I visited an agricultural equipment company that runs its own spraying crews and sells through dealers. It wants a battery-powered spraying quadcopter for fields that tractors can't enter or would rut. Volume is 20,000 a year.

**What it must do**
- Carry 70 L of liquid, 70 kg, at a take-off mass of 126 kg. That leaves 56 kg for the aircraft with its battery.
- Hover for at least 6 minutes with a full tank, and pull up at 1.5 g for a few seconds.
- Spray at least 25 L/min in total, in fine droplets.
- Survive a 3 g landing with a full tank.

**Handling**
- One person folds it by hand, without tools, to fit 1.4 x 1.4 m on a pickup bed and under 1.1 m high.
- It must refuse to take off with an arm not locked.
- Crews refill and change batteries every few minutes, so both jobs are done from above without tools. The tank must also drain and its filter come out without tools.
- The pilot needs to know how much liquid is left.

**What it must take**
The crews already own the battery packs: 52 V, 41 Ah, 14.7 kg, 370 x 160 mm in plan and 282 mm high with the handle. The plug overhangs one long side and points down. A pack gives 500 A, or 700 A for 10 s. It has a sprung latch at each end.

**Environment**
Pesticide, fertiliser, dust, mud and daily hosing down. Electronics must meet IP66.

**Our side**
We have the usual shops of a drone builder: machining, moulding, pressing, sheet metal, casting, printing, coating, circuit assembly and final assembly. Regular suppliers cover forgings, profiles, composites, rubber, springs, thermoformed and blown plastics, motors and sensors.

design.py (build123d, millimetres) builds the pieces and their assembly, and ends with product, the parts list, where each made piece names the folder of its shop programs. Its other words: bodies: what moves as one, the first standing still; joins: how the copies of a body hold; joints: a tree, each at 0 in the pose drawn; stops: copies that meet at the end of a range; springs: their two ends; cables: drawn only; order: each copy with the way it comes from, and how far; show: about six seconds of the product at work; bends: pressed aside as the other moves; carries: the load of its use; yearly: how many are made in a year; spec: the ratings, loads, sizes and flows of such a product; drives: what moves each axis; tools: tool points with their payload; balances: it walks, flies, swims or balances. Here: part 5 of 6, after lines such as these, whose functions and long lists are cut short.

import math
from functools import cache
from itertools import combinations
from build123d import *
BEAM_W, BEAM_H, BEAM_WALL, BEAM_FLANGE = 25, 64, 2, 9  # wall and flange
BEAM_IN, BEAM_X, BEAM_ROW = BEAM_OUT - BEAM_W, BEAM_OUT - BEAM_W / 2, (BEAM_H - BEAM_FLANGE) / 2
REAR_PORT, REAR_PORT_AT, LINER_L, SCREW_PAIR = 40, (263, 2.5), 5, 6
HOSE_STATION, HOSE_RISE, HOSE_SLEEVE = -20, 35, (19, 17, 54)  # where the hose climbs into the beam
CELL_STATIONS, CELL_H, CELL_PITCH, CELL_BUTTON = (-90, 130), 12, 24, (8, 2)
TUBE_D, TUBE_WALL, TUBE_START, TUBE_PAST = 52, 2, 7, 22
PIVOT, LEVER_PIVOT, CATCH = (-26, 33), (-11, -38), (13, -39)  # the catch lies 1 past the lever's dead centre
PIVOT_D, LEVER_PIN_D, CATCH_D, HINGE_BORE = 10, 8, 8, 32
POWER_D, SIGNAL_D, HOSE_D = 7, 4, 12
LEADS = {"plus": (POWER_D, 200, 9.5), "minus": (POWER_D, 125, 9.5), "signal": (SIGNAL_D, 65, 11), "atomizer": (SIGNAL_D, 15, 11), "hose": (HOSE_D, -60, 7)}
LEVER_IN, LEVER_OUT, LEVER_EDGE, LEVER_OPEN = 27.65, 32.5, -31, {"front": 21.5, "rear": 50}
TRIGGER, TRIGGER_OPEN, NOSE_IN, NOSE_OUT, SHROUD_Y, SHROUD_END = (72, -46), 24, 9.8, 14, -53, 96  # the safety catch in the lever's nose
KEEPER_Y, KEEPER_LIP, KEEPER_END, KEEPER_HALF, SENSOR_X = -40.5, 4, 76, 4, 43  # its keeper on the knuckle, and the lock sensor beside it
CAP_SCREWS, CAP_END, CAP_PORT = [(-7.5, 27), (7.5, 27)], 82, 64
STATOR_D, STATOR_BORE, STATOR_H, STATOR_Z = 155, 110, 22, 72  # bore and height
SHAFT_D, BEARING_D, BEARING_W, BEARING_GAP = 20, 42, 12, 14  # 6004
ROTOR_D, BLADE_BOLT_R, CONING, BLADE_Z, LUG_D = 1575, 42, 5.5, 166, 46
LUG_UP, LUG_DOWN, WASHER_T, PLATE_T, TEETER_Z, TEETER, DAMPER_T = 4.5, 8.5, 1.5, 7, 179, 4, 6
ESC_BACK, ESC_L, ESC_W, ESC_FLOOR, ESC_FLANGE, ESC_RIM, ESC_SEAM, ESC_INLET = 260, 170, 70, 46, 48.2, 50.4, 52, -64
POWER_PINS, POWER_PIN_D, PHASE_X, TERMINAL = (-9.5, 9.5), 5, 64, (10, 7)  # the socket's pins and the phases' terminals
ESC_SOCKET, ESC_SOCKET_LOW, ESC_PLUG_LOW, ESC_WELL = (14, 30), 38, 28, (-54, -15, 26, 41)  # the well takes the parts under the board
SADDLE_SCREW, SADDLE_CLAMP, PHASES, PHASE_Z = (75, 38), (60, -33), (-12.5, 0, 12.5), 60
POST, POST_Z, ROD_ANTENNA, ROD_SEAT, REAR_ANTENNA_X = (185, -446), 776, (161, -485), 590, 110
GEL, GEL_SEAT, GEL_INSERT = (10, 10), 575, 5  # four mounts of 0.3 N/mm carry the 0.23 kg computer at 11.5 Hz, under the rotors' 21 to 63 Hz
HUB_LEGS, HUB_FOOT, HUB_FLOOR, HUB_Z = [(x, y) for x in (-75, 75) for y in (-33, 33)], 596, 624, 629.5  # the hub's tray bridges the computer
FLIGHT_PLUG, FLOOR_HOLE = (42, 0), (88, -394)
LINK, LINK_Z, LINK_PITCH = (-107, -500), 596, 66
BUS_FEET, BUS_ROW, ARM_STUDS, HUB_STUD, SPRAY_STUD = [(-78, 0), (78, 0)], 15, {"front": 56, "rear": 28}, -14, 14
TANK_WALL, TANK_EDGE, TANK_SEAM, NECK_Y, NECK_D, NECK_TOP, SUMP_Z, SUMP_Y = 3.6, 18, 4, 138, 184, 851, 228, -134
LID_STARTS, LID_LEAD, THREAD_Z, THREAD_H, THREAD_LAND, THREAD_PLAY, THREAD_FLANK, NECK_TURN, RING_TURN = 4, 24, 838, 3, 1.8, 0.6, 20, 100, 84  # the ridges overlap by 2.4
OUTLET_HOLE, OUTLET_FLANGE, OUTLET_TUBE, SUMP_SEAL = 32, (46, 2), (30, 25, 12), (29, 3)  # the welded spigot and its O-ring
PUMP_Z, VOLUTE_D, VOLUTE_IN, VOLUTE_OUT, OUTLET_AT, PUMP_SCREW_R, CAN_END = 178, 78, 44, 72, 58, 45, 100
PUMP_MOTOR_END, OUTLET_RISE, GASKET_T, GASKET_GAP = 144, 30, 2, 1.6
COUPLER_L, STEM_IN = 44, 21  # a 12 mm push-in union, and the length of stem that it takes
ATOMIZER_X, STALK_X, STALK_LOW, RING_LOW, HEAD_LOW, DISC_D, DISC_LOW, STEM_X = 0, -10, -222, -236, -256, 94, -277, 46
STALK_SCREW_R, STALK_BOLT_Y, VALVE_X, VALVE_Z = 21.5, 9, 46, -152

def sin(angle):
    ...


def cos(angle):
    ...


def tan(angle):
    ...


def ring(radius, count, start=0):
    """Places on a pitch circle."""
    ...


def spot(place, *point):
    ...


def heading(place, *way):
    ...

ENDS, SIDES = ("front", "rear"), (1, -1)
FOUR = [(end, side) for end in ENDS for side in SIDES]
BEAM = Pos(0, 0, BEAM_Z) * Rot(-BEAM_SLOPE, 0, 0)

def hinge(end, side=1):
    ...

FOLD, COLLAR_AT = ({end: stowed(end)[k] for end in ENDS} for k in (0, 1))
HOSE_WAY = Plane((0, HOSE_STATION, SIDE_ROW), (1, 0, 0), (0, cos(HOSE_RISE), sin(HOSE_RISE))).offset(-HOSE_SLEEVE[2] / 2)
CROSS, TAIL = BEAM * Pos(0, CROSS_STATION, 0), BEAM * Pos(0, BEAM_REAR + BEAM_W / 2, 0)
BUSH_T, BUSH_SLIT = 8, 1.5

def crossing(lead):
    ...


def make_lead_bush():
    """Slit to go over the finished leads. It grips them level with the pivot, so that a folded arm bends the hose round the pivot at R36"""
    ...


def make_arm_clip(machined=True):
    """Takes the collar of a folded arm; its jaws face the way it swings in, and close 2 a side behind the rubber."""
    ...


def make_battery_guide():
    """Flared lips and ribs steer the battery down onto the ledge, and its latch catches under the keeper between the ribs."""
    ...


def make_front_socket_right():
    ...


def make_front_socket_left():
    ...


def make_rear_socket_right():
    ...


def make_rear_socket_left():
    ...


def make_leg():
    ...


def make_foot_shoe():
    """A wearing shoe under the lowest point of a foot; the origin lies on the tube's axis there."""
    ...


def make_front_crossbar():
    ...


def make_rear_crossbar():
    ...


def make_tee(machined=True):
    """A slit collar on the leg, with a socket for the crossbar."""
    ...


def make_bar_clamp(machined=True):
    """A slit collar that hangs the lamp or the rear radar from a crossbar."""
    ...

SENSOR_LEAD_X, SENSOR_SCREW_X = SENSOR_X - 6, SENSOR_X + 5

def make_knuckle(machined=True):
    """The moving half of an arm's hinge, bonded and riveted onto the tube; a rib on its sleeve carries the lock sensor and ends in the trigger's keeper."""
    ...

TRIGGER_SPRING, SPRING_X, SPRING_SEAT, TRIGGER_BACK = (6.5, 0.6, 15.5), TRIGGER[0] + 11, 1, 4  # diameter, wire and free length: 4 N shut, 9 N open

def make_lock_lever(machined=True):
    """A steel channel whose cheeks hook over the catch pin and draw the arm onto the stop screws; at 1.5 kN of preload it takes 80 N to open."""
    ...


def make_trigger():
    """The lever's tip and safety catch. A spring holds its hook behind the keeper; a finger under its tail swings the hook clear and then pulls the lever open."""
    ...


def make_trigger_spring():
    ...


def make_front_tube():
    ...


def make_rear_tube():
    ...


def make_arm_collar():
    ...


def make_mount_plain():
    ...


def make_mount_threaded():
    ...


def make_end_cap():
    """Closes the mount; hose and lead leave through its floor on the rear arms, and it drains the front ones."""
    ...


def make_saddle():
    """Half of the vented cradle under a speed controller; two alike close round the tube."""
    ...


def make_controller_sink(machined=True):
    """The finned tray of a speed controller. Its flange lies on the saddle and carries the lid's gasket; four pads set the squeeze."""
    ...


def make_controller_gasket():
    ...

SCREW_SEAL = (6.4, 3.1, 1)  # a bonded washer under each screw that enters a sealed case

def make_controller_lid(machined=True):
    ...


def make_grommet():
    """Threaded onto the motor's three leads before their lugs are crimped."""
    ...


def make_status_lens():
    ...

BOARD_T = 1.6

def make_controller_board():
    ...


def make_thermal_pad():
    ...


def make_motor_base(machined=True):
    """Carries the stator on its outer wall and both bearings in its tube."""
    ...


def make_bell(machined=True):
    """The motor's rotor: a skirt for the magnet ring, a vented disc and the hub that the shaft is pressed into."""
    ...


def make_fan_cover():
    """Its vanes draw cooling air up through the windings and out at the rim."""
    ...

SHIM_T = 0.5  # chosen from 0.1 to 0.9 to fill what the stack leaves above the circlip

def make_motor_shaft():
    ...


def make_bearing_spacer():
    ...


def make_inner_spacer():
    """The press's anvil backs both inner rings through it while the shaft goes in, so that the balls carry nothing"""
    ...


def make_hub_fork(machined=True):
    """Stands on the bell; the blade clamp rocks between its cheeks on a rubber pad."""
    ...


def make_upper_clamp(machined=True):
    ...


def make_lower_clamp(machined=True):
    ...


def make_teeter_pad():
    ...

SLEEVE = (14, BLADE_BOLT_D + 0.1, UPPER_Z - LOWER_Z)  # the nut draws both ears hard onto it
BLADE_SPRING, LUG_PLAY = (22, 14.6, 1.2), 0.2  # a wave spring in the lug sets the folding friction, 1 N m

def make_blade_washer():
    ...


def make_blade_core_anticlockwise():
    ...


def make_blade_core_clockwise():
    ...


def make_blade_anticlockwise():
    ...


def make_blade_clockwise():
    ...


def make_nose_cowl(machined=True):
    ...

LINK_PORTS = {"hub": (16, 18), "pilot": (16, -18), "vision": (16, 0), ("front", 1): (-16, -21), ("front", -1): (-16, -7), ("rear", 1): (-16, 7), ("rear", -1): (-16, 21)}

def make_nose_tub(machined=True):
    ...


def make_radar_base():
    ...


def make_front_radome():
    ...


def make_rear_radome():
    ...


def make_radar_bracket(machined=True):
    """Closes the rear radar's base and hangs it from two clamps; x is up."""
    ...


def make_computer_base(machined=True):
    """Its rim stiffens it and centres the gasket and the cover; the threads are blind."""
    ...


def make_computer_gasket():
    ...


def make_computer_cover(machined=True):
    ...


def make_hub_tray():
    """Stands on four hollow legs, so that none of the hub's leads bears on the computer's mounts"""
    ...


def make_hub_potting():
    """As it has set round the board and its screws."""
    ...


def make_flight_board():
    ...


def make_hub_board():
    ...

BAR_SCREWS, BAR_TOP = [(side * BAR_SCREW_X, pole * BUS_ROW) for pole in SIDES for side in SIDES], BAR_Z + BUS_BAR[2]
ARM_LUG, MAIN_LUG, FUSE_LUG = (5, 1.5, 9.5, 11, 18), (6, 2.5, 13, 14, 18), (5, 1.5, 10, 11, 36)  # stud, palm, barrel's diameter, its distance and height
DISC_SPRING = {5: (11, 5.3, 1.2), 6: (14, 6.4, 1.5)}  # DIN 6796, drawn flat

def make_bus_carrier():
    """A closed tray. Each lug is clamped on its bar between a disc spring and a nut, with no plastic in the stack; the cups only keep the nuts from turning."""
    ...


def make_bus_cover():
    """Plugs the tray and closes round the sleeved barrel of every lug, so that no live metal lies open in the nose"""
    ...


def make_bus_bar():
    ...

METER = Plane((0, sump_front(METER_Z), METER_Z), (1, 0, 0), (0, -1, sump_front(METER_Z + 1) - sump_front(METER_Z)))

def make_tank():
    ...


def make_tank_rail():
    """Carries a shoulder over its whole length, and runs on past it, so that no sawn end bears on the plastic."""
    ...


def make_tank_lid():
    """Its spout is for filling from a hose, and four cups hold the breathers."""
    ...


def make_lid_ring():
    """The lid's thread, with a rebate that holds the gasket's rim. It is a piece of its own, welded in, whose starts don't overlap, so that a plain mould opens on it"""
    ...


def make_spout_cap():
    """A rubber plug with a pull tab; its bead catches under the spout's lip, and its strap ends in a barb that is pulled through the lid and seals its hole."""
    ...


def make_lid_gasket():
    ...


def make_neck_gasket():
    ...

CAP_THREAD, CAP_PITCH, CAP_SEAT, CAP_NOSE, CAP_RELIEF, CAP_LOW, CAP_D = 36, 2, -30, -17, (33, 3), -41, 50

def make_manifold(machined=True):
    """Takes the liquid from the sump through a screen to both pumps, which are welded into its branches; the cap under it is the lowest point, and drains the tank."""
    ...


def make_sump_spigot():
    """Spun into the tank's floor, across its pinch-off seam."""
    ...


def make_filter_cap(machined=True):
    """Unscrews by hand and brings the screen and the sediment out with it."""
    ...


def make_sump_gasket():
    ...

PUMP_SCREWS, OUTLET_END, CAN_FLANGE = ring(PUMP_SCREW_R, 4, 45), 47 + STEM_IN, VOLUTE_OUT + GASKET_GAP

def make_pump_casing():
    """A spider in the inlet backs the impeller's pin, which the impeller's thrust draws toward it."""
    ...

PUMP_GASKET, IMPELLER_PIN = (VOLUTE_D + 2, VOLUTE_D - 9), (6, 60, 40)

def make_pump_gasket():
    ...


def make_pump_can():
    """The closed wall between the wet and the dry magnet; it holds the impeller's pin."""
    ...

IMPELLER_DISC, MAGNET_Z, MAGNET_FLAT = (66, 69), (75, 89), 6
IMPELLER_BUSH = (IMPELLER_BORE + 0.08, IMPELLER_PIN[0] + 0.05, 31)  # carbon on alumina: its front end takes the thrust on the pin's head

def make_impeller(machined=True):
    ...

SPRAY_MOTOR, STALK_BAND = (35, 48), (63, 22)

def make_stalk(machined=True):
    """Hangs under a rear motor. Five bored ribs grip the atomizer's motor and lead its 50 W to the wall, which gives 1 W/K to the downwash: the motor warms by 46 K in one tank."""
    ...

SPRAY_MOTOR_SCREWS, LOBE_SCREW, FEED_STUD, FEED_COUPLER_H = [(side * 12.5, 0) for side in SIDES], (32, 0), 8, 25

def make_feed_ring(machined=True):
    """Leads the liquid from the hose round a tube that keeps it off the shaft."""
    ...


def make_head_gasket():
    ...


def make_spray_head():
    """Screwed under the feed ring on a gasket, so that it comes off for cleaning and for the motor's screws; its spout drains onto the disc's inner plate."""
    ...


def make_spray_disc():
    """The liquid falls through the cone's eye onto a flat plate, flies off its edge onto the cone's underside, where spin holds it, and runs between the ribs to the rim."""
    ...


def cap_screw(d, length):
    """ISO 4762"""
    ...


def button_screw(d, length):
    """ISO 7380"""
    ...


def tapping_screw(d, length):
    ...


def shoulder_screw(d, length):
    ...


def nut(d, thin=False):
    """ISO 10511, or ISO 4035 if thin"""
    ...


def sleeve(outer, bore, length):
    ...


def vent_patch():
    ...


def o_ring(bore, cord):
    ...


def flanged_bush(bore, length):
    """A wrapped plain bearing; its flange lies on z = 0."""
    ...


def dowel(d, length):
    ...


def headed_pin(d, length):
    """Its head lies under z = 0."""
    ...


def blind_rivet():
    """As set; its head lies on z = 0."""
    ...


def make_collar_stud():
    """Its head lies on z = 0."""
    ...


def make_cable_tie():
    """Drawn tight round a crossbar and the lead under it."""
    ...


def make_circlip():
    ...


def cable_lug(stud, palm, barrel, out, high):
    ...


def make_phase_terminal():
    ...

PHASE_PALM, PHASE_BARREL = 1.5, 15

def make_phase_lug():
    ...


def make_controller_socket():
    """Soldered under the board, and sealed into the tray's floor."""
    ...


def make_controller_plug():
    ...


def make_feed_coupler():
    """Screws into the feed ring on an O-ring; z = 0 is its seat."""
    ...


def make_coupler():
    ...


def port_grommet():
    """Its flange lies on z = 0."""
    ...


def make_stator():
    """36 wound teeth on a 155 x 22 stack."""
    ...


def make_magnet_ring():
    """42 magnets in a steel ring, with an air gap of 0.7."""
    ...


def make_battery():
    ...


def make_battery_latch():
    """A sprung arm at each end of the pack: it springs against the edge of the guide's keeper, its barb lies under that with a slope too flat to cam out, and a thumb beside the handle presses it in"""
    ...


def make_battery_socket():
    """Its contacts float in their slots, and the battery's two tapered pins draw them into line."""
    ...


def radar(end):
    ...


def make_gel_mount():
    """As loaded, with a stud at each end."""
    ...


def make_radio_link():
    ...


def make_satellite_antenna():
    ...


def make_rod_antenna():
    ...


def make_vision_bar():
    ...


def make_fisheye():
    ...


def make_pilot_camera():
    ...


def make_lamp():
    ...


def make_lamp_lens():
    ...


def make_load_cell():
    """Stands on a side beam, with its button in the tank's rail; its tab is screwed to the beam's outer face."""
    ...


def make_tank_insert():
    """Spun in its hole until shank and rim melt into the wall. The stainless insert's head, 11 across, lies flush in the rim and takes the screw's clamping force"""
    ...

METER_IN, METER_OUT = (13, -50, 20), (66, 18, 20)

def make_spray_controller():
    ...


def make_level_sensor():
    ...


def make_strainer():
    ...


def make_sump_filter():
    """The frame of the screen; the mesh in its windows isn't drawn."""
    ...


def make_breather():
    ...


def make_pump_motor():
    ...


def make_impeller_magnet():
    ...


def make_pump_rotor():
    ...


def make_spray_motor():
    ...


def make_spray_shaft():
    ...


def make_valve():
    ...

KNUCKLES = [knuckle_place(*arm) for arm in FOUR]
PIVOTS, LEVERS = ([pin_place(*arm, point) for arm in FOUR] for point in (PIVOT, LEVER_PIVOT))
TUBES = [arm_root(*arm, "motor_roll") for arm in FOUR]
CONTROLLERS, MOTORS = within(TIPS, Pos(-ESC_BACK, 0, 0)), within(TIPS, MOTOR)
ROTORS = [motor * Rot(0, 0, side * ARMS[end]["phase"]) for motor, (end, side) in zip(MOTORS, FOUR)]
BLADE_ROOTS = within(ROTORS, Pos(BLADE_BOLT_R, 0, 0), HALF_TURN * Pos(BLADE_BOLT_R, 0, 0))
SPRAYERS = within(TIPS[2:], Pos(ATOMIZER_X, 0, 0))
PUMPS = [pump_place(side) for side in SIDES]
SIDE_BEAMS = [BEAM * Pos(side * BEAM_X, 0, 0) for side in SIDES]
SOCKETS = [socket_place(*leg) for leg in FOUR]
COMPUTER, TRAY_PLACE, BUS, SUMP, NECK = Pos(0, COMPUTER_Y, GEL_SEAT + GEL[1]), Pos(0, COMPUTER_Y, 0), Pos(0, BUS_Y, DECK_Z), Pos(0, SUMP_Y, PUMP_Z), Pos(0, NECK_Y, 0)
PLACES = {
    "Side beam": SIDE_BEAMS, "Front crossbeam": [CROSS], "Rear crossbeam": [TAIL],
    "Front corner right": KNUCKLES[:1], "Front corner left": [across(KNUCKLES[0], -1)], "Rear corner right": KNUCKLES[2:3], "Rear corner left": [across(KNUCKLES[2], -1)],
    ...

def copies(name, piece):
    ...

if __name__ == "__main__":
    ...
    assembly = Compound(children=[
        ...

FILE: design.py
        *copies("Lead bush", make_lead_bush()),  # Lead bush
        *copies("Port grommet", port_grommet()),  # Port grommet
        *copies("Port liner", sleeve(REAR_PORT + 0.2, REAR_PORT - 2, LINER_L)),  # Port liner
        *copies("Hose sleeve", sleeve(HOSE_SLEEVE[0] + 0.2, *HOSE_SLEEVE[1:])),  # Hose sleeve
        *copies("Arm clip", make_arm_clip()),  # Arm clip
        *copies("Clip screw", cap_screw(5, 16)),  # Clip screw
        *copies("Battery guide", make_battery_guide()),  # Battery guide
        *copies("Guide screw", button_screw(5, 16)),  # Guide screw
        *copies("Battery socket", make_battery_socket()),  # Battery socket
        *copies("Battery socket screw", cap_screw(5, 14)),  # Battery socket screw
        *copies("Battery", make_battery()),  # Battery
        *copies("Battery latch", make_battery_latch()),  # Battery latch
        *copies("Front socket right", make_front_socket_right()),  # Front socket right
        *copies("Front socket left", make_front_socket_left()),  # Front socket left
        *copies("Rear socket right", make_rear_socket_right()),  # Rear socket right
        *copies("Rear socket left", make_rear_socket_left()),  # Rear socket left
        *copies("Socket screw", cap_screw(5, 16)),  # Socket screw
        *copies("Socket bolt", cap_screw(5, 70)),  # Socket bolt
        *copies("Leg", make_leg()),  # Leg
        *copies("Leg bolt", button_screw(5, 45)),  # Leg bolt
        *copies("Leg nut", nut(5)),  # Leg nut
        *copies("Foot shoe", make_foot_shoe()),  # Foot shoe
        *copies("Front crossbar", make_front_crossbar()),  # Front crossbar
        *copies("Rear crossbar", make_rear_crossbar()),  # Rear crossbar
        *copies("Tee", make_tee()),  # Tee
        *copies("Tee screw", button_screw(4, 20)),  # Tee screw
        *copies("Crossbar screw", button_screw(4, 35)),  # Crossbar screw
        *copies("Tee nut", nut(4)),  # Tee nut
        *copies("Bar clamp", make_bar_clamp()),  # Bar clamp
        *copies("Bar clamp screw", button_screw(4, 20)),  # Bar clamp screw
        *copies("Bar clamp nut", nut(4)),  # Bar clamp nut
        *copies("Lamp", make_lamp()),  # Lamp
        *copies("Lamp lens", make_lamp_lens()),  # Lamp lens
        *copies("Cable tie", make_cable_tie()),  # Cable tie
        *copies("Radar bracket", make_radar_bracket()),  # Radar bracket
        *copies("Knuckle", make_knuckle()),  # Knuckle
        *copies("Catch pin", dowel(CATCH_D, 2 * LEVER_OUT)),  # Catch pin
        *copies("Pivot bolt", shoulder_screw(10, 70)),  # Pivot bolt
        *copies("Pivot nut", nut(8)),  # Pivot nut
        *copies("Lock lever", make_lock_lever()),  # Lock lever
        *copies("Lever bolt", shoulder_screw(8, 65)),  # Lever bolt
        *copies("Lever nut", nut(6)),  # Lever nut
        *copies("Wave washer", sleeve(16, 8.4, 0.5)),  # Wave washer
        *copies("Trigger", make_trigger()),  # Trigger
        *copies("Trigger spring", make_trigger_spring()),  # Trigger spring
        *copies("Trigger bolt", button_screw(4, 35)),  # Trigger bolt
        *copies("Trigger nut", nut(4)),  # Trigger nut
        *copies("Tube rivet", blind_rivet()),  # Tube rivet
        *copies("Front tube", make_front_tube()),  # Front tube
        *copies("Rear tube", make_rear_tube()),  # Rear tube
        *copies("Arm collar", make_arm_collar()),  # Arm collar
        *copies("Collar stud", make_collar_stud()),  # Collar stud
        *copies("Mount plain", make_mount_plain()),  # Mount plain
        *copies("Mount threaded", make_mount_threaded()),  # Mount threaded
        *copies("Mount screw", cap_screw(5, 35)),  # Mount screw
        *copies("End cap", make_end_cap()),  # End cap
        *copies("End cap screw", cap_screw(3, 8)),  # End cap screw
        *copies("Saddle", make_saddle()),  # Saddle
        *copies("Saddle screw", button_screw(4, 10)),  # Saddle screw
        *copies("Saddle clamp screw", tapping_screw(3.5, 16)),  # Saddle clamp screw
        *copies("Controller sink", make_controller_sink()),  # Controller sink
        *copies("Thermal pad", make_thermal_pad()),  # Thermal pad
        *copies("Controller board", make_controller_board()),  # Controller board
        *copies("Controller board screw", button_screw(3, 8)),  # Controller board screw
        *copies("Controller socket", make_controller_socket()),  # Controller socket
        *copies("Controller plug", make_controller_plug()),  # Controller plug
        *copies("Phase terminal", make_phase_terminal()),  # Phase terminal
        *copies("Phase lug", make_phase_lug()),  # Phase lug
        *copies("Phase screw", button_screw(5, 8)),  # Phase screw
        *copies("Controller gasket", make_controller_gasket()),  # Controller gasket
        *copies("Controller lid", make_controller_lid()),  # Controller lid
        *copies("Grommet", make_grommet()),  # Grommet
        *copies("Status lens", make_status_lens()),  # Status lens
        *copies("Controller lid screw", button_screw(3, 16)),  # Controller lid screw
        *copies("Lid screw seal", sleeve(*SCREW_SEAL)),  # Lid screw seal
        *copies("Controller vent", vent_patch()),  # Controller vent
        *copies("Motor base", make_motor_base()),  # Motor base
        *copies("Motor screw", cap_screw(6, 16)),  # Motor screw
        *copies("Stator", make_stator()),  # Stator
        *copies("Bearing outer ring", sleeve(BEARING_D, 27.5, BEARING_W)),  # Bearing outer ring
        *copies("Bearing inner ring", sleeve(27, SHAFT_D, BEARING_W)),  # Bearing inner ring
        *copies("Bearing spacer", make_bearing_spacer()),  # Bearing spacer
        *copies("Inner spacer", make_inner_spacer()),  # Inner spacer
        *copies("Bell", make_bell()),  # Bell
        *copies("Magnet ring", make_magnet_ring()),  # Magnet ring
        *copies("Motor shaft", make_motor_shaft()),  # Motor shaft
        *copies("Shim", sleeve(26, SHAFT_D + 0.1, SHIM_T)),  # Shim
        *copies("Circlip", make_circlip()),  # Circlip
        *copies("Fan cover", make_fan_cover()),  # Fan cover
        *copies("Fan screw", button_screw(3, 8)),  # Fan screw
        *copies("Hub fork", make_hub_fork()),  # Hub fork
        *copies("Hub screw", cap_screw(6, 16)),  # Hub screw
        *copies("Teeter pad", make_teeter_pad()),  # Teeter pad
        *copies("Teeter bolt", shoulder_screw(8, 55)),  # Teeter bolt
        *copies("Teeter nut", nut(6)),  # Teeter nut
        *copies("Upper clamp", make_upper_clamp()),  # Upper clamp
        *copies("Lower clamp", make_lower_clamp()),  # Lower clamp
        *copies("Teeter bush", flanged_bush(8, 9)),  # Teeter bush
        *copies("Blade sleeve", sleeve(*SLEEVE)),  # Blade sleeve
        *copies("Blade washer", make_blade_washer()),  # Blade washer
        *copies("Blade spring", sleeve(*BLADE_SPRING)),  # Blade spring
        *copies("Blade bolt", shoulder_screw(10, 25)),  # Blade bolt
        *copies("Blade nut", nut(8)),  # Blade nut
        *copies("Blade anticlockwise", make_blade_anticlockwise()),  # Blade anticlockwise
        *copies("Blade clockwise", make_blade_clockwise()),  # Blade clockwise
        *copies("Blade core anticlockwise", make_blade_core_anticlockwise()),  # Blade core anticlockwise
        *copies("Blade core clockwise", make_blade_core_clockwise()),  # Blade core clockwise
        *copies("Nose tub", make_nose_tub()),  # Nose tub
        *copies("Tub screw", button_screw(5, 12)),  # Tub screw
        *copies("Tub side screw", button_screw(5, 16)),  # Tub side screw
        *copies("Nose cowl", make_nose_cowl()),  # Nose cowl
        *copies("Cowl screw", tapping_screw(3.5, 13)),  # Cowl screw
        *copies("Band screw", tapping_screw(2.2, 13)),  # Band screw
        *copies("Radar base", make_radar_base()),  # Radar base
        *copies("Rear radar base", make_radar_base()),  # Rear radar base
        *copies("Front radar", radar("front")),  # Front radar
        *copies("Rear radar", radar("rear")),  # Rear radar
        *copies("Front radome", make_front_radome()),  # Front radome
        *copies("Rear radome", make_rear_radome()),  # Rear radome
        *copies("Radar screw", cap_screw(4, 12)),  # Radar screw
        *copies("Satellite antenna", make_satellite_antenna()),  # Satellite antenna
        *copies("Antenna nut", nut(12, True)),  # Antenna nut
        *copies("Rod antenna", make_rod_antenna()),  # Rod antenna
        *copies("Rod antenna nut", nut(6, True)),  # Rod antenna nut
        *copies("Vision bar", make_vision_bar()),  # Vision bar
        *copies("Fisheye", make_fisheye()),  # Fisheye
        *copies("Vision screw", tapping_screw(2.2, 25)),  # Vision screw
        *copies("Pilot camera", make_pilot_camera()),  # Pilot camera
        *copies("Pilot camera screw", tapping_screw(2.9, 16)),  # Pilot camera screw
        *copies("Computer base", make_computer_base()),  # Computer base
        *copies("Flight board", make_flight_board()),  # Flight board
        *copies("Computer cover", make_computer_cover()),  # Computer cover
        *copies("Computer grommet", sleeve(11.2, 4, 7)),  # Computer grommet
        *copies("Hub board", make_hub_board()),  # Hub board
        *copies("Hub tray", make_hub_tray()),  # Hub tray
        *copies("Hub board screw", tapping_screw(2.9, 6.5)),  # Hub board screw
        *copies("Hub potting", make_hub_potting()),  # Hub potting
        *copies("Computer gasket", make_computer_gasket()),  # Computer gasket
        *copies("Computer screw", button_screw(3, 25)),  # Computer screw
        *copies("Computer screw seal", sleeve(*SCREW_SEAL)),  # Computer screw seal
        *copies("Computer vent", vent_patch()),  # Computer vent
        *copies("Mount insert", sleeve(4, 3, -GEL_INSERT)),  # Mount insert
        *copies("Gel mount", make_gel_mount()),  # Gel mount
        *copies("Gel mount nut", nut(3)),  # Gel mount nut
        *copies("Deck screw", tapping_screw(3.5, 13)),  # Deck screw
        *copies("Radio link", make_radio_link()),  # Radio link
        *copies("Link screw", tapping_screw(3.5, 13)),  # Link screw
        *copies("Bus carrier", make_bus_carrier()),  # Bus carrier
        *copies("Bus cover", make_bus_cover()),  # Bus cover
        *copies("Bus bar", make_bus_bar()),  # Bus bar
        *copies("Bus bar screw", tapping_screw(3.5, 13)),  # Bus bar screw
        *copies("Cable lug", cable_lug(*ARM_LUG)),  # Cable lug
        *copies("Hub fuse", cable_lug(*FUSE_LUG)),  # Hub fuse
        *copies("Spray fuse", cable_lug(*FUSE_LUG)),  # Spray fuse
        *copies("Main lug", cable_lug(*MAIN_LUG)),  # Main lug

        *copies("Lug spring", sleeve(*DISC_SPRING[5])),  # Lug spring
        *copies("Main lug spring", sleeve(*DISC_SPRING[6])),  # Main lug spring
        *copies("Lug screw", cap_screw(5, 14)),  # Lug screw
        *copies("Lug nut", nut(5)),  # Lug nut
        *copies("Main lug screw", cap_screw(6, 16)),  # Main lug screw
        *copies("Main lug nut", nut(6)),  # Main lug nut
        *copies("Tank", make_tank()),  # Tank
        *copies("Tank insert", make_tank_insert()),  # Tank insert
        *copies("Tank rail", make_tank_rail()),  # Tank rail
        *copies("Load cell", make_load_cell()),  # Load cell
        *copies("Cell screw", cap_screw(5, 14)),  # Cell screw
        *copies("Cell tab screw", cap_screw(5, 16)),  # Cell tab screw
        *copies("Spray controller", make_spray_controller()),  # Spray controller
        *copies("Spray controller screw", cap_screw(5, 12)),  # Spray controller screw
        *copies("Level sensor", make_level_sensor()),  # Level sensor
        *copies("Level sensor screw", cap_screw(5, 12)),  # Level sensor screw
        *copies("Neck gasket", make_neck_gasket()),  # Neck gasket
        *copies("Strainer", make_strainer()),  # Strainer
        *copies("Lid gasket", make_lid_gasket()),  # Lid gasket
        *copies("Tank lid", make_tank_lid()),  # Tank lid
        *copies("Lid ring", make_lid_ring()),  # Lid ring
        *copies("Spout cap", make_spout_cap()),  # Spout cap
        *copies("Breather", make_breather()),  # Breather
        *copies("Manifold", make_manifold()),  # Manifold
        *copies("Sump spigot", make_sump_spigot()),  # Sump spigot
        *copies("Sump seal", o_ring(*SUMP_SEAL)),  # Sump seal
        *copies("Filter cap", make_filter_cap()),  # Filter cap
        *copies("Sump filter", make_sump_filter()),  # Sump filter
        *copies("Sump gasket", make_sump_gasket()),  # Sump gasket
        *copies("Manifold screw", cap_screw(5, 12)),  # Manifold screw
        *copies("Pump coupler", make_coupler()),  # Pump coupler
        *copies("Pump casing", make_pump_casing()),  # Pump casing
        *copies("Pump gasket", make_pump_gasket()),  # Pump gasket
        *copies("Pump can", make_pump_can()),  # Pump can
        *copies("Impeller", make_impeller()),  # Impeller
        *copies("Impeller magnet", make_impeller_magnet()),  # Impeller magnet
        *copies("Impeller bush", sleeve(*IMPELLER_BUSH)),  # Impeller bush
        *copies("Impeller pin", headed_pin(IMPELLER_PIN[0], IMPELLER_PIN[2])),  # Impeller pin
        *copies("Pump motor", make_pump_motor()),  # Pump motor
        *copies("Pump rotor", make_pump_rotor()),  # Pump rotor
        *copies("Pump screw", tapping_screw(3.5, 19)),  # Pump screw
        *copies("Stalk", make_stalk()),  # Stalk
        *copies("Stalk screw", cap_screw(4, 10)),  # Stalk screw
        *copies("Valve", make_valve()),  # Valve
        *copies("Valve screw", cap_screw(3, 12)),  # Valve screw
        *copies("Feed ring", make_feed_ring()),  # Feed ring
        *copies("Spray head", make_spray_head()),  # Spray head
        *copies("Head gasket", make_head_gasket()),  # Head gasket
        *copies("Spray motor", make_spray_motor()),  # Spray motor
        *copies("Spray shaft", make_spray_shaft()),  # Spray shaft
        *copies("Spray disc", make_spray_disc()),  # Spray disc
        *copies("Feed coupler", make_feed_coupler()),  # Feed coupler
        *copies("Sealing washer", sleeve(7, 3.2, 0.5)),  # Sealing washer
        *copies("Spray motor screw", cap_screw(3, 8)),  # Spray motor screw
        *copies("Spray head screw", button_screw(3, 25)),  # Spray head screw
        *copies("Lobe screw", tapping_screw(2.2, 13)),  # Lobe screw
        *copies("Disc screw", cap_screw(3, 8)),  # Disc screw
    ])

# ---------------------------------------------------------------- bodies, joints and drives
ARM_NAMES, SIDE_NAMES = ("front right", "front left", "rear right", "rear left"), ("right", "left")
SPIN = (1, -1, -1, 1)  # anticlockwise from above is 1
BLADE_FOLD, BLADE_STOP, ROTOR_RPM, PUMP_RPM, DISC_RPM = 90, 107, 2400, 9000, 14000


def share(names, k=0, parts=1):
    """The k-th of equal shares of these pieces' copies; names are parted by commas."""
    return [f"{name}-{i + 1}" for name in names.split(", ") for count in [len(PLACES[name]) // parts] for i in range(k * count, (k + 1) * count)]


def one(name, k=0):
    return f"{name}-{k + 1}"


def place_of(copy):
    name, number = copy.rsplit("-", 1)
    return PLACES[name][int(number) - 1]


def xyz(vector, digits=3):
    return [round(v, digits) for v in Vector(vector)]


def tube_of(k):
    return one(("Front tube", "Rear tube")[k // 2], k % 2)


def corner_of(k):
    return one(f"{FOUR[k][0].capitalize()} corner {SIDE_NAMES[k % 2]}")


def blade_of(k, j, piece="Blade"):
    return one(f"{piece} anticlockwise" if SPIN[k] > 0 else f"{piece} clockwise", k // 2 * 2 + j)


def swivel(name, on, moves, place, axis=(0, 0, 1), **more):
    return {"name": name, "type": "hinge", "on": on, "moves": moves, "at": xyz(place.position), "axis": xyz(heading(place, *axis), 7), **more}


def stop(joint, at, *between):
    return {"joint": joint, "at": at, "between": list(between)}


def blades_stowed(k):
    """Both blades point back along the arm; on the rear arms they stand a little outward, clear of the tank."""
    end, side = FOUR[k]
    name = ARM_NAMES[k]
    return {f"{name} rotor": STOW_TURN[end] * side, f"{name} blade fold 1": side * BLADE_FOLD, f"{name} blade fold 2": -side * BLADE_FOLD}


STOW_TURN = {"front": 0, "rear": -20}
ON_ARM = ("Knuckle, Seat pad, Catch pin, Pivot bolt, Pivot nut, Arm collar, Collar stud, Mount plain, Mount threaded, Mount screw, End cap, End cap screw, Saddle, Saddle screw, Saddle clamp screw, Controller sink, "
          "Thermal pad, Controller board, Controller board screw, Controller socket, Controller plug, Phase terminal, Phase lug, Phase screw, Controller gasket, Controller lid, Grommet, "
          "Status lens, Lid screw seal, Controller lid screw, Controller vent, Motor base, Motor screw, Stator, Bearing outer ring, Bearing spacer, Tube rivet, Lock sensor, Lock sensor screw")
ON_ATOMIZER = "Stalk, Stalk screw, Valve, Valve screw, Feed ring, Feed coupler, Spray head, Spray motor, Sealing washer, Spray motor screw, Spray head screw, Head gasket, Lobe screw"
ON_ROTOR = "Bell, Magnet ring, Motor shaft, Shim, Circlip, Bearing inner ring, Inner spacer, Fan cover, Fan screw, Hub fork, Hub screw, Teeter pad, Teeter bolt, Teeter nut"
ON_CLAMP = "Upper clamp, Lower clamp, Teeter bush, Blade sleeve, Blade washer, Blade spring, Blade bolt, Blade nut"
BODIES, JOINTS, STOPS, DRIVES, JOINS, SPRINGS = {"frame": ["Front crossbeam-1"]}, [], [], [], [], []

for k, name in enumerate(ARM_NAMES):
    arm, lever, rotor, clamp, fold = f"{name} arm", f"{name} lever", f"{name} motor", f"{name} clamp", round(FOLD[FOUR[k][0]], 1)
    opened = LEVER_OPEN[FOUR[k][0]]
    BODIES[arm] = [tube_of(k), *share(ON_ARM, k, 4), *(share(ON_ATOMIZER, k - 2, 2) if k > 1 else [])]
    BODIES[lever], BODIES[rotor], BODIES[clamp] = (share(names, k, 4) for names in ("Lock lever, Lever bolt, Lever nut, Trigger bolt, Trigger nut, Trigger spring", ON_ROTOR, ON_CLAMP))
    trigger = f"{name} trigger"
    BODIES[trigger] = [one("Trigger", k)]
    SPRINGS.append({"copy": one("Trigger spring", k), "from": [lever, xyz(spot(KNUCKLES[k], SPRING_X, SHROUD_Y - SPRING_SEAT, 0))], "to": [trigger, xyz(spot(KNUCKLES[k], SPRING_X, TRIGGER[1] + TRIGGER_BACK, 0))]})
    # A shut lever lies past centre and is caught by its trigger; the wave washers keep an open one where it is.
    JOINTS += [swivel(f"{name} lock", "frame", lever, KNUCKLES[k] * Pos(LEVER_PIVOT), (0, 0, -1), range=[0, opened], after={trigger: TRIGGER_OPEN}, holds_by=[one("Trigger", k), one("Knuckle", k)]),
               swivel(trigger, lever, trigger, KNUCKLES[k] * Pos(TRIGGER), (0, 0, -1), range=[0, TRIGGER_OPEN]),
               swivel(f"{name} fold", "frame", arm, KNUCKLES[k] * Pos(PIVOT), range=[0, fold], after={trigger: TRIGGER_OPEN, f"{name} lock": opened, **blades_stowed(k)},
                      holds_by=[one("Lock lever", k), one("Catch pin", k)]),
               swivel(f"{name} rotor", arm, rotor, MOTORS[k] * Pos(0, 0, STATOR_Z)),
               swivel(f"{name} teeter", rotor, clamp, ROTORS[k] * Pos(0, 0, TEETER_Z), (0, 1, 0), range=[-TEETER, TEETER], holds_by=[one("Teeter pad", k), one("Lower clamp", k)])]
    STOPS += [stop(f"{name} lock", 0, one("Lock lever", k), one("Catch pin", k)), stop(f"{name} lock", opened, one("Lock lever", k), corner_of(k) if k > 1 else one("Stop pin", 2 * k)),
              *[stop(trigger, at, one("Trigger", k), one("Lock lever", k)) for at in (0, TRIGGER_OPEN)],
              stop(f"{name} fold", 0, one("Seat pad", 2 * k), one("Stop screw", 2 * k)), stop(f"{name} fold", fold, one("Arm collar", k), one("Arm clip", k)),
              *[stop(f"{name} teeter", way * TEETER, one("Lower clamp", k), one("Hub fork", k)) for way in SIDES],
              *[stop(f"{name} blade fold {j + 1}", way * BLADE_STOP, blade_of(k, j), one("Hub fork", k)) for j in range(2) for way in SIDES]]
    for j in range(2):
        BODIES[f"{name} blade {j + 1}"] = [blade_of(k, j), blade_of(k, j, "Blade core")]
        JOINS.append([*BODIES[f"{name} blade {j + 1}"], "overmould"])
        JOINTS.append(swivel(f"{name} blade fold {j + 1}", clamp, f"{name} blade {j + 1}", BLADE_ROOTS[2 * k + j] * Pos(0, 0, BLADE_Z), range=[-BLADE_STOP, BLADE_STOP],
                             holds_by=[one("Blade spring", 2 * k + j), blade_of(k, j)]))
    # 65 rpm/V is 0.147 N m/A: 120 A rated, 240 A peak, and 4400 W at 2400 rpm. At 126 kg it hovers at 1900 rpm on 17.6 N m; for seconds, 26 N m at 2330 rpm lift half as much again.
    DRIVES.append({"joint": f"{name} rotor", "by": [one("Stator", k), one("Magnet ring", k)], "rated": 17.6, "peak": 35, "speed": ROTOR_RPM * 6})
    JOINS += [[one(a, k), b, how] for a, b, how in (
        ("Knuckle", tube_of(k), "glue"), ("Arm collar", tube_of(k), "glue"), ("Collar stud", tube_of(k), "snap"), ("Mount plain", tube_of(k), "clamp"), ("Mount threaded", tube_of(k), "clamp"),
        ("Lead bush", corner_of(k), "press"), ("Port grommet", one("Side beam", k // 2), "press"),
        ("Catch pin", one("Knuckle", k), "press"), ("Status lens", one("Controller lid", k), "glue"), ("Stator", one("Motor base", k), "glue"), ("Magnet ring", one("Bell", k), "glue"),
        ("Motor shaft", one("Bell", k), "press"), ("Teeter pad", one("Hub fork", k), "glue"), ("Foot shoe", one("Leg", k % 2), "glue"), ("Tee", one("Leg", k % 2), "clamp"),
        ("Thermal pad", one("Controller sink", k), "glue"), ("Controller vent", one("Controller sink", k), "glue"),
        ("Bar clamp", one(("Front crossbar", "Rear crossbar")[k // 2]), "clamp"), ("Breather", "Tank lid-1", "press"))]
    JOINS += [[copy, other, how] for names, other, how in (
        ("Pivot bush", corner_of(k), "press"), ("Seat pad", one("Knuckle", k), "glue"), ("Saddle", tube_of(k), "clamp"), ("Bearing outer ring", one("Motor base", k), "press"), ("Bearing inner ring", one("Motor shaft", k), "press"),
        ("Teeter bush", one("Upper clamp", k), "press"), ("Grommet", one("Controller lid", k), "press"), ("Phase terminal", one("Controller board", k), "solder"),
        ("Controller socket", one("Controller board", k), "solder"), ("Controller socket", one("Controller sink", k), "glue")) for copy in share(names, k, 4)]

for k, name in enumerate(SIDE_NAMES):
    # A pump's rotor turns its impeller through the can, by magnets; they count as one body
    BODIES[f"{name} impeller"], BODIES[f"{name} disc"] = share("Impeller, Impeller magnet, Impeller bush, Pump rotor", k, 2), share("Spray shaft, Spray disc, Disc screw", k, 2)
    JOINTS += [swivel(f"{name} pump", "frame", f"{name} impeller", PUMPS[k] * Pos(0, 0, MAGNET_Z[0])),
               swivel(f"{name} atomizer", f"rear {name} arm", f"{name} disc", SPRAYERS[k] * Pos(0, 0, STALK_LOW))]
    # A disc takes 0.24 N m to throw 15 L/min at 4200 rpm, and 4 L/min at its top speed.
    DRIVES += [{"joint": f"{name} pump", "by": share("Pump motor, Pump rotor", k, 2), "rated": 0.16, "peak": 0.32, "speed": PUMP_RPM * 6},
               {"joint": f"{name} atomizer", "by": share("Spray motor, Spray shaft", k, 2), "rated": 0.24, "peak": 0.48, "speed": DISC_RPM * 6}]
    JOINS += [[one(a, k), b, how] for a, b, how in (
        ("Pump casing", "Manifold-1", "weld"), ("Impeller pin", one("Pump can", k), "press"), ("Impeller magnet", one("Impeller", k), "weld"),
        ("Pump coupler", one("Pump casing", k), "press"), ("Impeller bush", one("Impeller", k), "press"), ("Hose sleeve", one("Side beam", k), "press"), ("Port liner", one("Side beam", k), "press"))]

BODIES["lid"] = share("Tank lid, Lid ring, Lid gasket, Breather, Spout cap")
JOINTS.append({"name": "filler lid", "type": "screw", "on": "frame", "moves": "lid", "at": [0, NECK_Y, NECK_TOP], "axis": [0, 0, 1], "pitch": LID_LEAD, "range": [0, 360], "comes_out": True,
               "holds_by": ["Lid gasket-1", "Strainer-1"]})
BODIES["filter"] = share("Filter cap, Sump filter, Sump gasket")
JOINTS.append({"name": "drain cap", "type": "screw", "on": "frame", "moves": "filter", "at": xyz(spot(SUMP, 0, 0, CAP_SEAT)), "axis": [0, 0, -1], "pitch": CAP_PITCH, "range": [0, 2160], "comes_out": True,
               "holds_by": ["Sump gasket-1", "Manifold-1"]})
JOINS += [[one(pin, k), other, "press"] for k in range(4) for pin, other in (("Stop pin", corner_of(k // 2)), ("Tail dowel", one("Side beam", k // 2)), ("Corner dowel", one("Side beam", k // 2)))]
JOINS += [*[[copy, "Tank-1", "weld"] for copy in share("Tank insert")], ["Spout cap-1", "Tank lid-1", "press"], ["Lamp lens-1", "Lamp-1", "glue"], ["Radar base-1", "Front radome-1", "glue"], ["Rear radar base-1", "Rear radome-1", "glue"],
          *[[latch, guide, "snap"] for latch, guide in zip(share("Battery latch"), share("Battery guide"))], ["Bus cover-1", "Bus carrier-1", "press"], ["Computer grommet-1", "Computer cover-1", "press"],
          *[[insert, "Nose tub-1", "press"] for insert in share("Mount insert")], ["Computer vent-1", "Computer base-1", "glue"], ["Hub potting-1", "Hub tray-1", "glue"],
          ["Sump spigot-1", "Tank-1", "weld"], ["Sump filter-1", "Filter cap-1", "press"], ["Sump gasket-1", "Filter cap-1", "press"],
          *[[tie, "Front crossbar-1", "tie"] for tie in share("Cable tie")], ["Lid ring-1", "Tank lid-1", "weld"], ["Lid gasket-1", "Lid ring-1", "press"], ["Neck gasket-1", "Strainer-1", "press"]]

# ---------------------------------------------------------------- order of assembly
UP, DOWN, PLUS_X, MINUS_X, PLUS_Y, MINUS_Y = (0, 0, 1), (0, 0, -1), (1, 0, 0), (-1, 0, 0), (0, 1, 0), (0, -1, 0)


def put(names, k=0, parts=1, way=UP, travel=50):
    """Steps for a share of each piece's copies, which come from that way in their own frame; those that come the same way go in together."""
    steps = []
    for name in names.split(", "):
        ways = {}
        for copy in share(name, k, parts):
            ways.setdefault(tuple(xyz(heading(place_of(copy), *way), 6)), []).append(copy)
        steps += [{"put": together, "from": list(direction), "travel": travel} for direction, together in ways.items()]
    return steps


def lay(copies, frame, way, travel=50):
    return [{"put": copies, "from": xyz(heading(frame, *way), 6), "travel": travel}]


def group(name, steps, frame, way, travel):
    return [{"group": name, "steps": steps}, *lay([f"@{name}"], frame, way, travel)]


def leg_steps(k):
    tees = [step for i in (k, k + 2) for step in lay([one("Tee", i)], SOCKETS[i], UP, 340)]
    sockets = [step for end in ("Front", "Rear") for step in put(f"{end} socket {SIDE_NAMES[k]}", travel=90)]
    return [*put("Leg", k, 2), *tees, *sockets, *[step for i in (k, k + 2) for step in put("Leg bolt, Leg nut", i, 4) + put("Foot shoe", i, 4, MINUS_Y)]]


def crossbar_steps(k):
    end = ENDS[k]
    clamps = [step for i in ((1, 0), (2, 3))[k] for step in put("Bar clamp", i, 4, PLUS_X, 260)]
    ties = put("Cable tie", way=MINUS_X, travel=200) if end == "front" else []
    load = [*put("Lamp", way=DOWN), *put("Lamp lens", way=MINUS_Y)] if end == "front" else group("rear radar", [*put("Radar bracket"), *radar_steps(1)], Pos(), DOWN, 50)
    return group(f"{end} crossbar", [*put(f"{end.capitalize()} crossbar"), *clamps, *ties, *load, *put("Bar clamp screw, Bar clamp nut", k, 2)], Pos(), MINUS_X, 50)


def gear_steps():
    steps = [*leg_steps(0), *crossbar_steps(0), *crossbar_steps(1), *group("left leg", leg_steps(1), Pos(), MINUS_X, 50), *put("Tee screw, Crossbar screw, Tee nut")]
    return [*group("landing gear", steps, BEAM, DOWN, 80), *put("Socket screw", travel=20), *put("Socket bolt", travel=80)]


def radar_steps(k):
    end = ENDS[k].capitalize()
    return [*put(("Radar base", "Rear radar base")[k]), *put(f"{end} radar", travel=60), *put("Radar screw", k, 2, travel=20), *put(f"{end} radome", travel=170)]


def nose_steps():
    bus = [*put("Bus carrier"), *put("Lug nut, Main lug nut", way=DOWN),
           *put("Bus bar, Bus bar screw, Cable lug, Hub fuse, Spray fuse, Main lug, Lug spring, Main lug spring, Lug screw, Main lug screw, Bus cover")]
    computer = [*put("Computer base, Computer vent, Computer gasket, Flight board, Computer cover"), *put("Computer grommet", travel=12), *put("Computer screw seal, Computer screw")]
    hub = [*put("Hub tray, Hub board, Hub board screw"), {"put": share("Hub potting"), "in_place": "poured"}]
    tub_steps = [*put("Nose tub"), *put("Rod antenna", 0, 2), *put("Rod antenna nut, Mount insert, Gel mount", travel=110), *put("Pilot camera", way=DOWN), *put("Pilot camera screw"),
                 *group("bus", bus, Pos(), UP, 200), *group("computer", computer, Pos(), UP, 110), *put("Gel mount nut", travel=110), *group("hub", hub, Pos(), UP, 110),
                 *put("Deck screw, Radio link, Link screw", travel=110)]
    cowl_steps = [*put("Nose cowl, Satellite antenna, Antenna nut"), *radar_steps(0), *put("Vision bar, Fisheye, Vision screw")]
    return [*group("tub", tub_steps, CROSS, MINUS_Y, 200), *put("Tub screw, Tub side screw", travel=18), *lay(["Battery socket-1"], CROSS, UP), *put("Battery socket screw", travel=20),
            *group("cowl", cowl_steps, Pos(), UP, 130), *put("Cowl screw, Band screw")]


def tank_steps():
    pumps = [*put("Manifold, Sump seal"), *group("filter", put("Filter cap, Sump gasket, Sump filter", travel=70), Pos(), DOWN, 70)]
    for k, name in enumerate(SIDE_NAMES):
        impeller = put("Impeller, Impeller magnet, Impeller bush", k, 2)
        can = [*put("Pump can", k, 2), *group(f"{name} impeller", impeller, PUMPS[k], DOWN, 50), *put("Impeller pin", k, 2, DOWN)]
        motor = [*put("Pump motor", k, 2), *put("Pump rotor", k, 2, DOWN, 70)]
        pumps += [*put("Pump casing, Pump gasket", k, 2), *group(f"{name} can", can, PUMPS[k], UP, 40), *group(f"{name} pump motor", motor, PUMPS[k], UP, 40), *put("Pump screw", k, 2, travel=70),
                  *put("Pump coupler", k, 2, travel=25)]
    lid = [*put("Tank lid"), *put("Lid gasket, Lid ring", way=DOWN), *put("Breather, Spout cap")]
    steps = [*put("Tank, Tank insert", travel=20), *put("Tank rail, Load cell", way=DOWN), *put("Cell screw, Spray controller, Spray controller screw, Level sensor, Level sensor screw"), *put("Sump spigot", way=DOWN),
             *group("pumps", pumps, Pos(), DOWN, 50), *put("Manifold screw", travel=16), *group("strainer", [*put("Strainer"), *put("Neck gasket", way=DOWN, travel=90)], Pos(), UP, 90), {"group": "lid", "steps": lid},
             {"put": ["@lid"], "from": list(UP), "travel": 30, "lead": LID_LEAD, "at": [0, NECK_Y, NECK_TOP]}]
    return [*group("tank", steps, Pos(), UP, 650), *put("Cell tab screw", travel=20)]


def motor_steps(k):
    bearing = lambda i: lay([one("Bearing outer ring", 2 * k + i), one("Bearing inner ring", 2 * k + i)], MOTORS[k], DOWN)
    bell = [*put("Bell", k, 4), *put("Magnet ring", k, 4, DOWN), *put("Motor shaft", k, 4, travel=70)]
    return [*put("Motor base, Stator", k, 4), *bearing(1), *put("Bearing spacer, Inner spacer", k, 4, DOWN), *bearing(0), *group(f"{ARM_NAMES[k]} bell", bell, MOTORS[k], UP, 60), *put("Shim, Circlip", k, 4, DOWN),
            *put("Fan cover, Fan screw, Hub fork, Hub screw", k, 4, travel=90), *put("Teeter pad", k, 4, travel=60)]


def rotor_steps(k):
    washers = share("Blade washer", k, 4)
    moulded = lambda j: [step for piece in ("Blade core", "Blade") for step in lay([blade_of(k, j, piece)], ROTORS[k], UP)]
    blades = [step for j in range(2) for step in group(f"{ARM_NAMES[k]} blade {j + 1}", moulded(j), ROTORS[k], UP, 50)]
    stack = [*put("Lower clamp, Blade sleeve", k, 4), *lay(washers[::2], ROTORS[k], UP), *blades, *put("Blade spring", k, 4), *lay(washers[1::2], ROTORS[k], UP),
             *put("Upper clamp, Teeter bush, Blade bolt, Blade nut", k, 4)]
    return [*group(f"{ARM_NAMES[k]} blades", stack, ROTORS[k], UP, 60), *put("Teeter bolt, Teeter nut", k, 4, travel=70)]


def atomizer_steps(k):
    head = [*put("Feed ring, Feed coupler, Spray motor", k, 2), *put("Spray shaft", k, 2, DOWN, 80), *put("Sealing washer, Spray motor screw", k, 2), *put("Head gasket, Spray head", k, 2, DOWN),
            *put("Lobe screw", k, 2)]
    return [*put("Stalk", k, 2, DOWN), *put("Stalk screw", k, 2, travel=190), *group(f"{SIDE_NAMES[k]} spray head", head, SPRAYERS[k], DOWN, 60), *put("Spray head screw", k, 2),
            *put("Spray disc", k, 2, DOWN), *put("Disc screw, Valve, Valve screw", k, 2)]


def arm_steps(k):
    name, tube = ARM_NAMES[k], TUBES[k]
    board = [*put("Controller board, Phase terminal", k, 4), *put("Controller socket", k, 4, DOWN)]
    controller = [*put("Controller sink, Controller vent, Thermal pad", k, 4), *group(f"{name} board", board, tube, UP, 30), *put("Controller board screw", k, 4), *put("Controller plug", k, 4, DOWN)]
    saddles = [step for i in range(2) for step in put("Saddle", 2 * k + i, 8, MINUS_Y)]
    steps = [*lay([tube_of(k)], tube, UP), *put("Arm collar", k, 4, MINUS_X, 230), *put("Collar stud", k, 4, travel=12), *put("Knuckle", k, 4, MINUS_X, 70), *put("Tube rivet", k, 4, travel=15), *put("Catch pin", k, 4, travel=70),
             *put("Seat pad", k, 4, DOWN),
             *put("Lock sensor", k, 4, MINUS_Y), *put("Lock sensor screw", k, 4),
             *put("Mount threaded", k, 4, PLUS_Y), *put("Mount plain", k, 4, MINUS_Y), *put("Mount screw", k, 4),
             *put("End cap", k, 4, PLUS_X), *put("End cap screw", k, 4), *saddles, *put("Saddle clamp screw", k, 4), *group(f"{name} controller", controller, tube, UP, 50),
             *put("Saddle screw", k, 4), *group(f"{name} motor", motor_steps(k), MOTORS[k], UP, 40), *put("Motor screw", k, 4, travel=20),
             *put("Controller gasket, Grommet, Phase lug, Phase screw, Controller lid, Status lens, Lid screw seal, Controller lid screw", k, 4),
             *(atomizer_steps(k - 2) if k > 1 else [])]
    clear = (sin(42), -cos(42), 0)
    swung = {"at": xyz(LEVERS[k].position), "axis": xyz(heading(KNUCKLES[k], *DOWN), 7), "angle": 45}  # the lever goes on open
    return [*group(f"{name} arm", steps, KNUCKLES[k], PLUS_X, 60), *put("Pivot bolt, Pivot nut", k, 4, travel=90), *lay(share("Wave washer", k, 4), KNUCKLES[k], clear, 30),
            {**put("Lock lever", k, 4, clear, 40)[0], "turn": swung}, *put("Lever bolt, Lever nut", k, 4, travel=80), *(put("Stop pin", k, 2, travel=20) if k < 2 else []),
            *group(f"{name} trigger", put("Trigger, Trigger spring", k, 4), KNUCKLES[k], PLUS_X, 36), *put("Trigger bolt, Trigger nut", k, 4)]


ORDER = [*put("Front crossbeam"), *put("Side beam", 0, 2, PLUS_X), *put("Side beam", 1, 2, MINUS_X), *put("Tail dowel", way=DOWN), *put("Rear crossbeam", way=PLUS_Y), *put("Tail screw"), *put("Port liner", way=DOWN),
         *put("Corner dowel, Rivet nut", travel=20),
         *[step for k, (end, side) in enumerate(FOUR) for step in lay([corner_of(k)], Pos(), (side, 0, 0))],
         *put("Corner screw, Crossbeam screw, Pivot bush"), *put("Stop screw, Port grommet", travel=20), *put("Hose sleeve", way=DOWN),
         *[step for k in range(4) for step in lay([one("Lead bush", k)], KNUCKLES[k], PLUS_X, 45)], *put("Arm clip", way=PLUS_X), *put("Clip screw, Battery guide, Guide screw", travel=30),
         *gear_steps(), *put("Rod antenna", 1, 2),
         *[step for k in range(4) for step in arm_steps(k)], *nose_steps(), *tank_steps(), *[step for k in range(4) for step in rotor_steps(k)],
         *group("battery", [*put("Battery"), *put("Battery latch", way=PLUS_X)], Pos(), UP, 330)]

# ---------------------------------------------------------------- cables and hoses
BLACK, RED, WHITE = "black rubber", "#b3261e plastic", "#f2f2f2 plastic"
COIL_X, COIL_PITCH = 78, 135
WORLD, HUB = Pos(), TRAY_PLACE * Pos(0, 0, HUB_Z + BOARD_T)
# where the hub board's sockets stand; those of the first table stand on both sides
SIDE_PLUGS = {"front signal": (48, -18.5), "rear signal": (48, -8), "cells": (47.5, 3.5), "satellite": (48, 16)}
PLUGS = {"lamp": (-37, 26), "supply": (-24, 26), "battery": (-10, 26), "front radar": (5, 26), "spray": (21, 26), "rear radar": (37, 26), "link": (-34, -24), "flight": (34, -24)}


def on(frame, *points, body="frame"):
    return [(body, spot(frame, *point)) for point in points]


def plug(name, rise):
    """From a socket of the hub board straight up."""
    x, y = {**SIDE_PLUGS, **PLUGS}[name]
    return on(HUB, (x, y, 0), (x, y, rise))


def port(name, rise, side=1):
    """From a port of the radio link straight up, for a cable that is laid out on that side."""
    x, y = LINK_PORTS[name]
    return on(WORLD, *[(side * (LINK[0] + x), LINK[1] + y, LINK_Z + 22 + z) for z in (0, rise)])


def lug(x, pole, rise, kind=ARM_LUG):
    """From a lug on a bus bar straight up."""
    out, high = kind[3:]
    return on(BUS, *[(x, pole * (BUS_ROW + out), BAR_TOP + high + z) for z in (0, rise)])


def cable(d, finish, *runs, side=1):
    """A cable along straight runs, laid out for the right side; each corner is rounded as widely as its neighbours allow, to five diameters."""
    bodies, points = zip(*[(body if side > 0 else body.replace("right", "left"), Vector(side * p.X, p.Y, p.Z)) for run in runs for body, p in run])
    legs = [b - a for a, b in zip(points, points[1:])]
    turns = [0, *[tan(a.get_angle(b) / 2) for a, b in zip(legs, legs[1:])], 0]
    fits = [0.96 * leg.length / (a + b + 1e-9) for leg, a, b in zip(legs, turns, turns[1:])]
    through = [(bodies[0], points[0], legs[0])]
    for k in range(1, len(legs)):
        lead = turns[k] * min(5 * d, fits[k - 1], fits[k])
        ends = [(bodies[k], points[k] + leg.normalized() * way * lead, leg) for leg, way in ((legs[k - 1], -1), (legs[k], 1))]
        through += ends if lead > 0.5 else [(bodies[k], points[k], legs[k])]
    return {"d": d, "finish": finish, "through": [[body, xyz(p, 1), xyz(way.normalized())] for body, p, way in (*through, (bodies[-1], points[-1], legs[-1]))]}


def to_hinge(end, row, ahead=0):
    """From the nose through a port of the side beam: straight into the front corner, or down the beam and over the hose's sleeve."""
    if end == "front":
        return on(BEAM, (150, -440 - ahead, 7 + row), (214, -440 - ahead, 10 + row * 0.85))
    return on(BEAM, (165, -440 - ahead, 8 + row), (BEAM_X, -393 - ahead, row), (BEAM_X, -120, 10 + row), (BEAM_X, 60, 10 + row))


def out_of_beam(lead, x=BEAM_X):
    """Where a lead turns from the side beam into the rear corner."""
    y, z = crossing(lead)
    start, way = spot(hinge("rear"), 0, min(y, 2), z), heading(hinge("rear"), 1, 0, 0)
    return on(WORLD, start + way * ((x - start.X) / way.X))


def up_the_arm(end, lead, count=2):
    """Through the bush, across the hinge and into loose turns in the tube, which pay out the 80 mm that folding takes."""
    (d, angle, _), (y, z) = LEADS[lead], crossing(lead)
    r = (TUBE_D / 2 - TUBE_WALL - 1.5 - d / 2) / cos(30)
    turns = [(COIL_X + COIL_PITCH * i / 6, *ring(r * (0.9 if i in (0, 6 * count) else 1), 1, angle + 60 * i)[0]) for i in range(6 * count + 1)]
    return [*on(hinge(end), (PIVOT[0] - BUSH_T - 6, y, z)), *on(hinge(end), (COIL_X - 62, y, z), *turns, body=f"{end} right arm")]


def to_plug(end, y, x=0):
    """Up through the tube's slot into the speed controller's plug."""
    return on(CONTROLLERS[2 * ENDS.index(end)], (ESC_INLET - 40, y, 4), (ESC_INLET + x, y, 4), (ESC_INLET + x, y, ESC_PLUG_LOW), body=f"{end} right arm")


def arm_cables(end, side):
    k, arm, rear = 2 * ENDS.index(end), f"{end} right arm", end == "rear"
    past_post = on(WORLD, (95, -440, 640 + 16 * rear))
    run = lambda lead, row, beside: [*to_hinge(end, row), *(out_of_beam(lead) if rear else []), *up_the_arm(end, lead), *to_plug(end, beside * side)]
    return [cable(POWER_D, RED, lug(ARM_STUDS[end], 1, 30 + 14 * rear), past_post, run("plus", -7, -7.5), side=side),
            cable(POWER_D, BLACK, lug(ARM_STUDS[end], -1, 36 + 14 * rear), run("minus", 0.5, 7.5), side=side),
            cable(SIGNAL_D, BLACK, plug(f"{end} signal", 42), run("signal", 6.5, 0), side=side),
            cable(2, BLACK, on(KNUCKLES[k], (SENSOR_LEAD_X, KEEPER_Y, 0), (SENSOR_LEAD_X, -16, 0), (COIL_X, -21, 0), (350, -21, 0), body=arm), to_plug(end, 0, 4), side=side),
            *[cable(6, BLACK, on(CONTROLLERS[k], (PHASE_X + PHASE_BARREL, y, PHASE_Z), (104, y, PHASE_Z), body=arm),
                    on(MOTORS[k], (-83, y * 0.7, 49), (-65.5, y * 0.7, STATOR_Z - 3), body=arm), side=side) for y in PHASES]]

def spray_cables(side):
    arm, tip, sleeve = "rear right arm", SPRAYERS[0], SIDE_BEAMS[0] * HOSE_WAY.location
    into_beam = lambda x, z: [*on(WORLD, (188 + x, -186 + x, 418 + z)), *on(BEAM, (BEAM_X + x, -140, -51)), *on(sleeve, (x, 0, -18), (x, 0, 60))]
    to_tip = lambda y: on(tip, (-260, y, -9), (CAP_PORT + 2, y, 2), (CAP_PORT + 2, y, -68), body=arm)
    mouth = OUTLET_END - STEM_IN + COUPLER_L
    return [cable(HOSE_D, WHITE, on(PUMPS[0], (mouth - 1, 0, OUTLET_AT), (mouth + 20, 0, OUTLET_AT)), on(METER.location, (METER_IN[0], -150, 61), (METER_IN[0], -80, METER_IN[2]), METER_IN), side=side),
            cable(HOSE_D, WHITE, on(METER.location, METER_OUT), into_beam(2.2, 0), out_of_beam("hose", BEAM_X - 2), up_the_arm("rear", "hose", 3), to_tip(0),
                  on(tip, (VALVE_X, 0, -104), (VALVE_X, 0, VALVE_Z + 32), body=arm), side=side),
            cable(HOSE_D, WHITE, on(tip, (VALVE_X, 0, VALVE_Z - 32), (STEM_X, 0, STALK_LOW + FEED_COUPLER_H), body=arm), side=side),
            cable(SIGNAL_D, BLACK, on(METER.location, (51, 3, 20)), into_beam(-6, -9), out_of_beam("atomizer", BEAM_X - 6), up_the_arm("rear", "atomizer", 3), to_tip(8.2),
                  on(tip, (17.5, 1, -84), (17.5, 1, -135), (10, 0, STALK_LOW + SPRAY_MOTOR[1]), body=arm), side=side),
            cable(3, BLACK, on(tip, (4, -2, STALK_LOW + SPRAY_MOTOR[1]), (14, -2, -135), (14, -2, -86), (43, -16 * side, -92), (43, -16 * side, VALVE_Z + 11), body=arm), side=side),
            cable(5, BLACK, on(METER.location, (44, -35, 12), (44, -140, 12)), on(WORLD, (78, -188, 240), (165, SUMP_Y, 236), (168, SUMP_Y, PUMP_Z), (PUMP_MOTOR_END, SUMP_Y, PUMP_Z)), side=side)]


def sensor_cables(side):
    cell = lambda k, way: (BEAM_X, CELL_STATIONS[k] + way * 20, BEAM_H / 2 + 7)
    return [cable(3, BLACK, plug("satellite", 74), on(WORLD, (*POST, 722), (*POST, POST_Z - 11)), side=side),
            cable(3, BLACK, port(("front", side), 62, side), on(WORLD, (*ROD_ANTENNA, 645), (*ROD_ANTENNA, ROD_SEAT + 8)), side=side),
            cable(3, BLACK, port(("rear", side), 56, side), down_the_beam(-3), on(TAIL, (BEAM_X - 7, 0, -3), (REAR_ANTENNA_X, 0, -3), (REAR_ANTENNA_X, 0, 8 - BEAM_H / 2)), side=side),
            cable(3, BLACK, plug("cells", 48), on(WORLD, (170, -420, 676)), on(BEAM, (BEAM_X, -390, 35), (BEAM_X, -340, 34), (BEAM_X, -140, 34), cell(0, -1)), side=side),
            cable(3, BLACK, on(BEAM, cell(0, 1), (BEAM_X, -40, 34), (BEAM_X, 80, 34), cell(1, -1)), side=side)]


def down_the_beam(row):
    return on(BEAM, (165, -430, 10 + row), (BEAM_X - 6, -396, row), (BEAM_X - 7, -340, 14 + row), (BEAM_X - 7, 230, 14 + row), (BEAM_X - 7, 275, row))


def through_floor(side, x=0, y=0):
    return on(WORLD, *[(side * FLOOR_HOLE[0] + x, FLOOR_HOLE[1] + y, z) for z in (652, 548)])


def to_spray_controller(x, y, row):
    """Through the nose's floor and down under the right side beam."""
    return [*through_floor(1, x, y), *on(WORLD, (170, -372 + y, 556 + row)), *on(BEAM, (204 + row, -335, -38), (204 + row, -170, -38)), *on(WORLD, (180, -160, 428 + row)), *on(METER.location, (51, 25 + row, 12))]
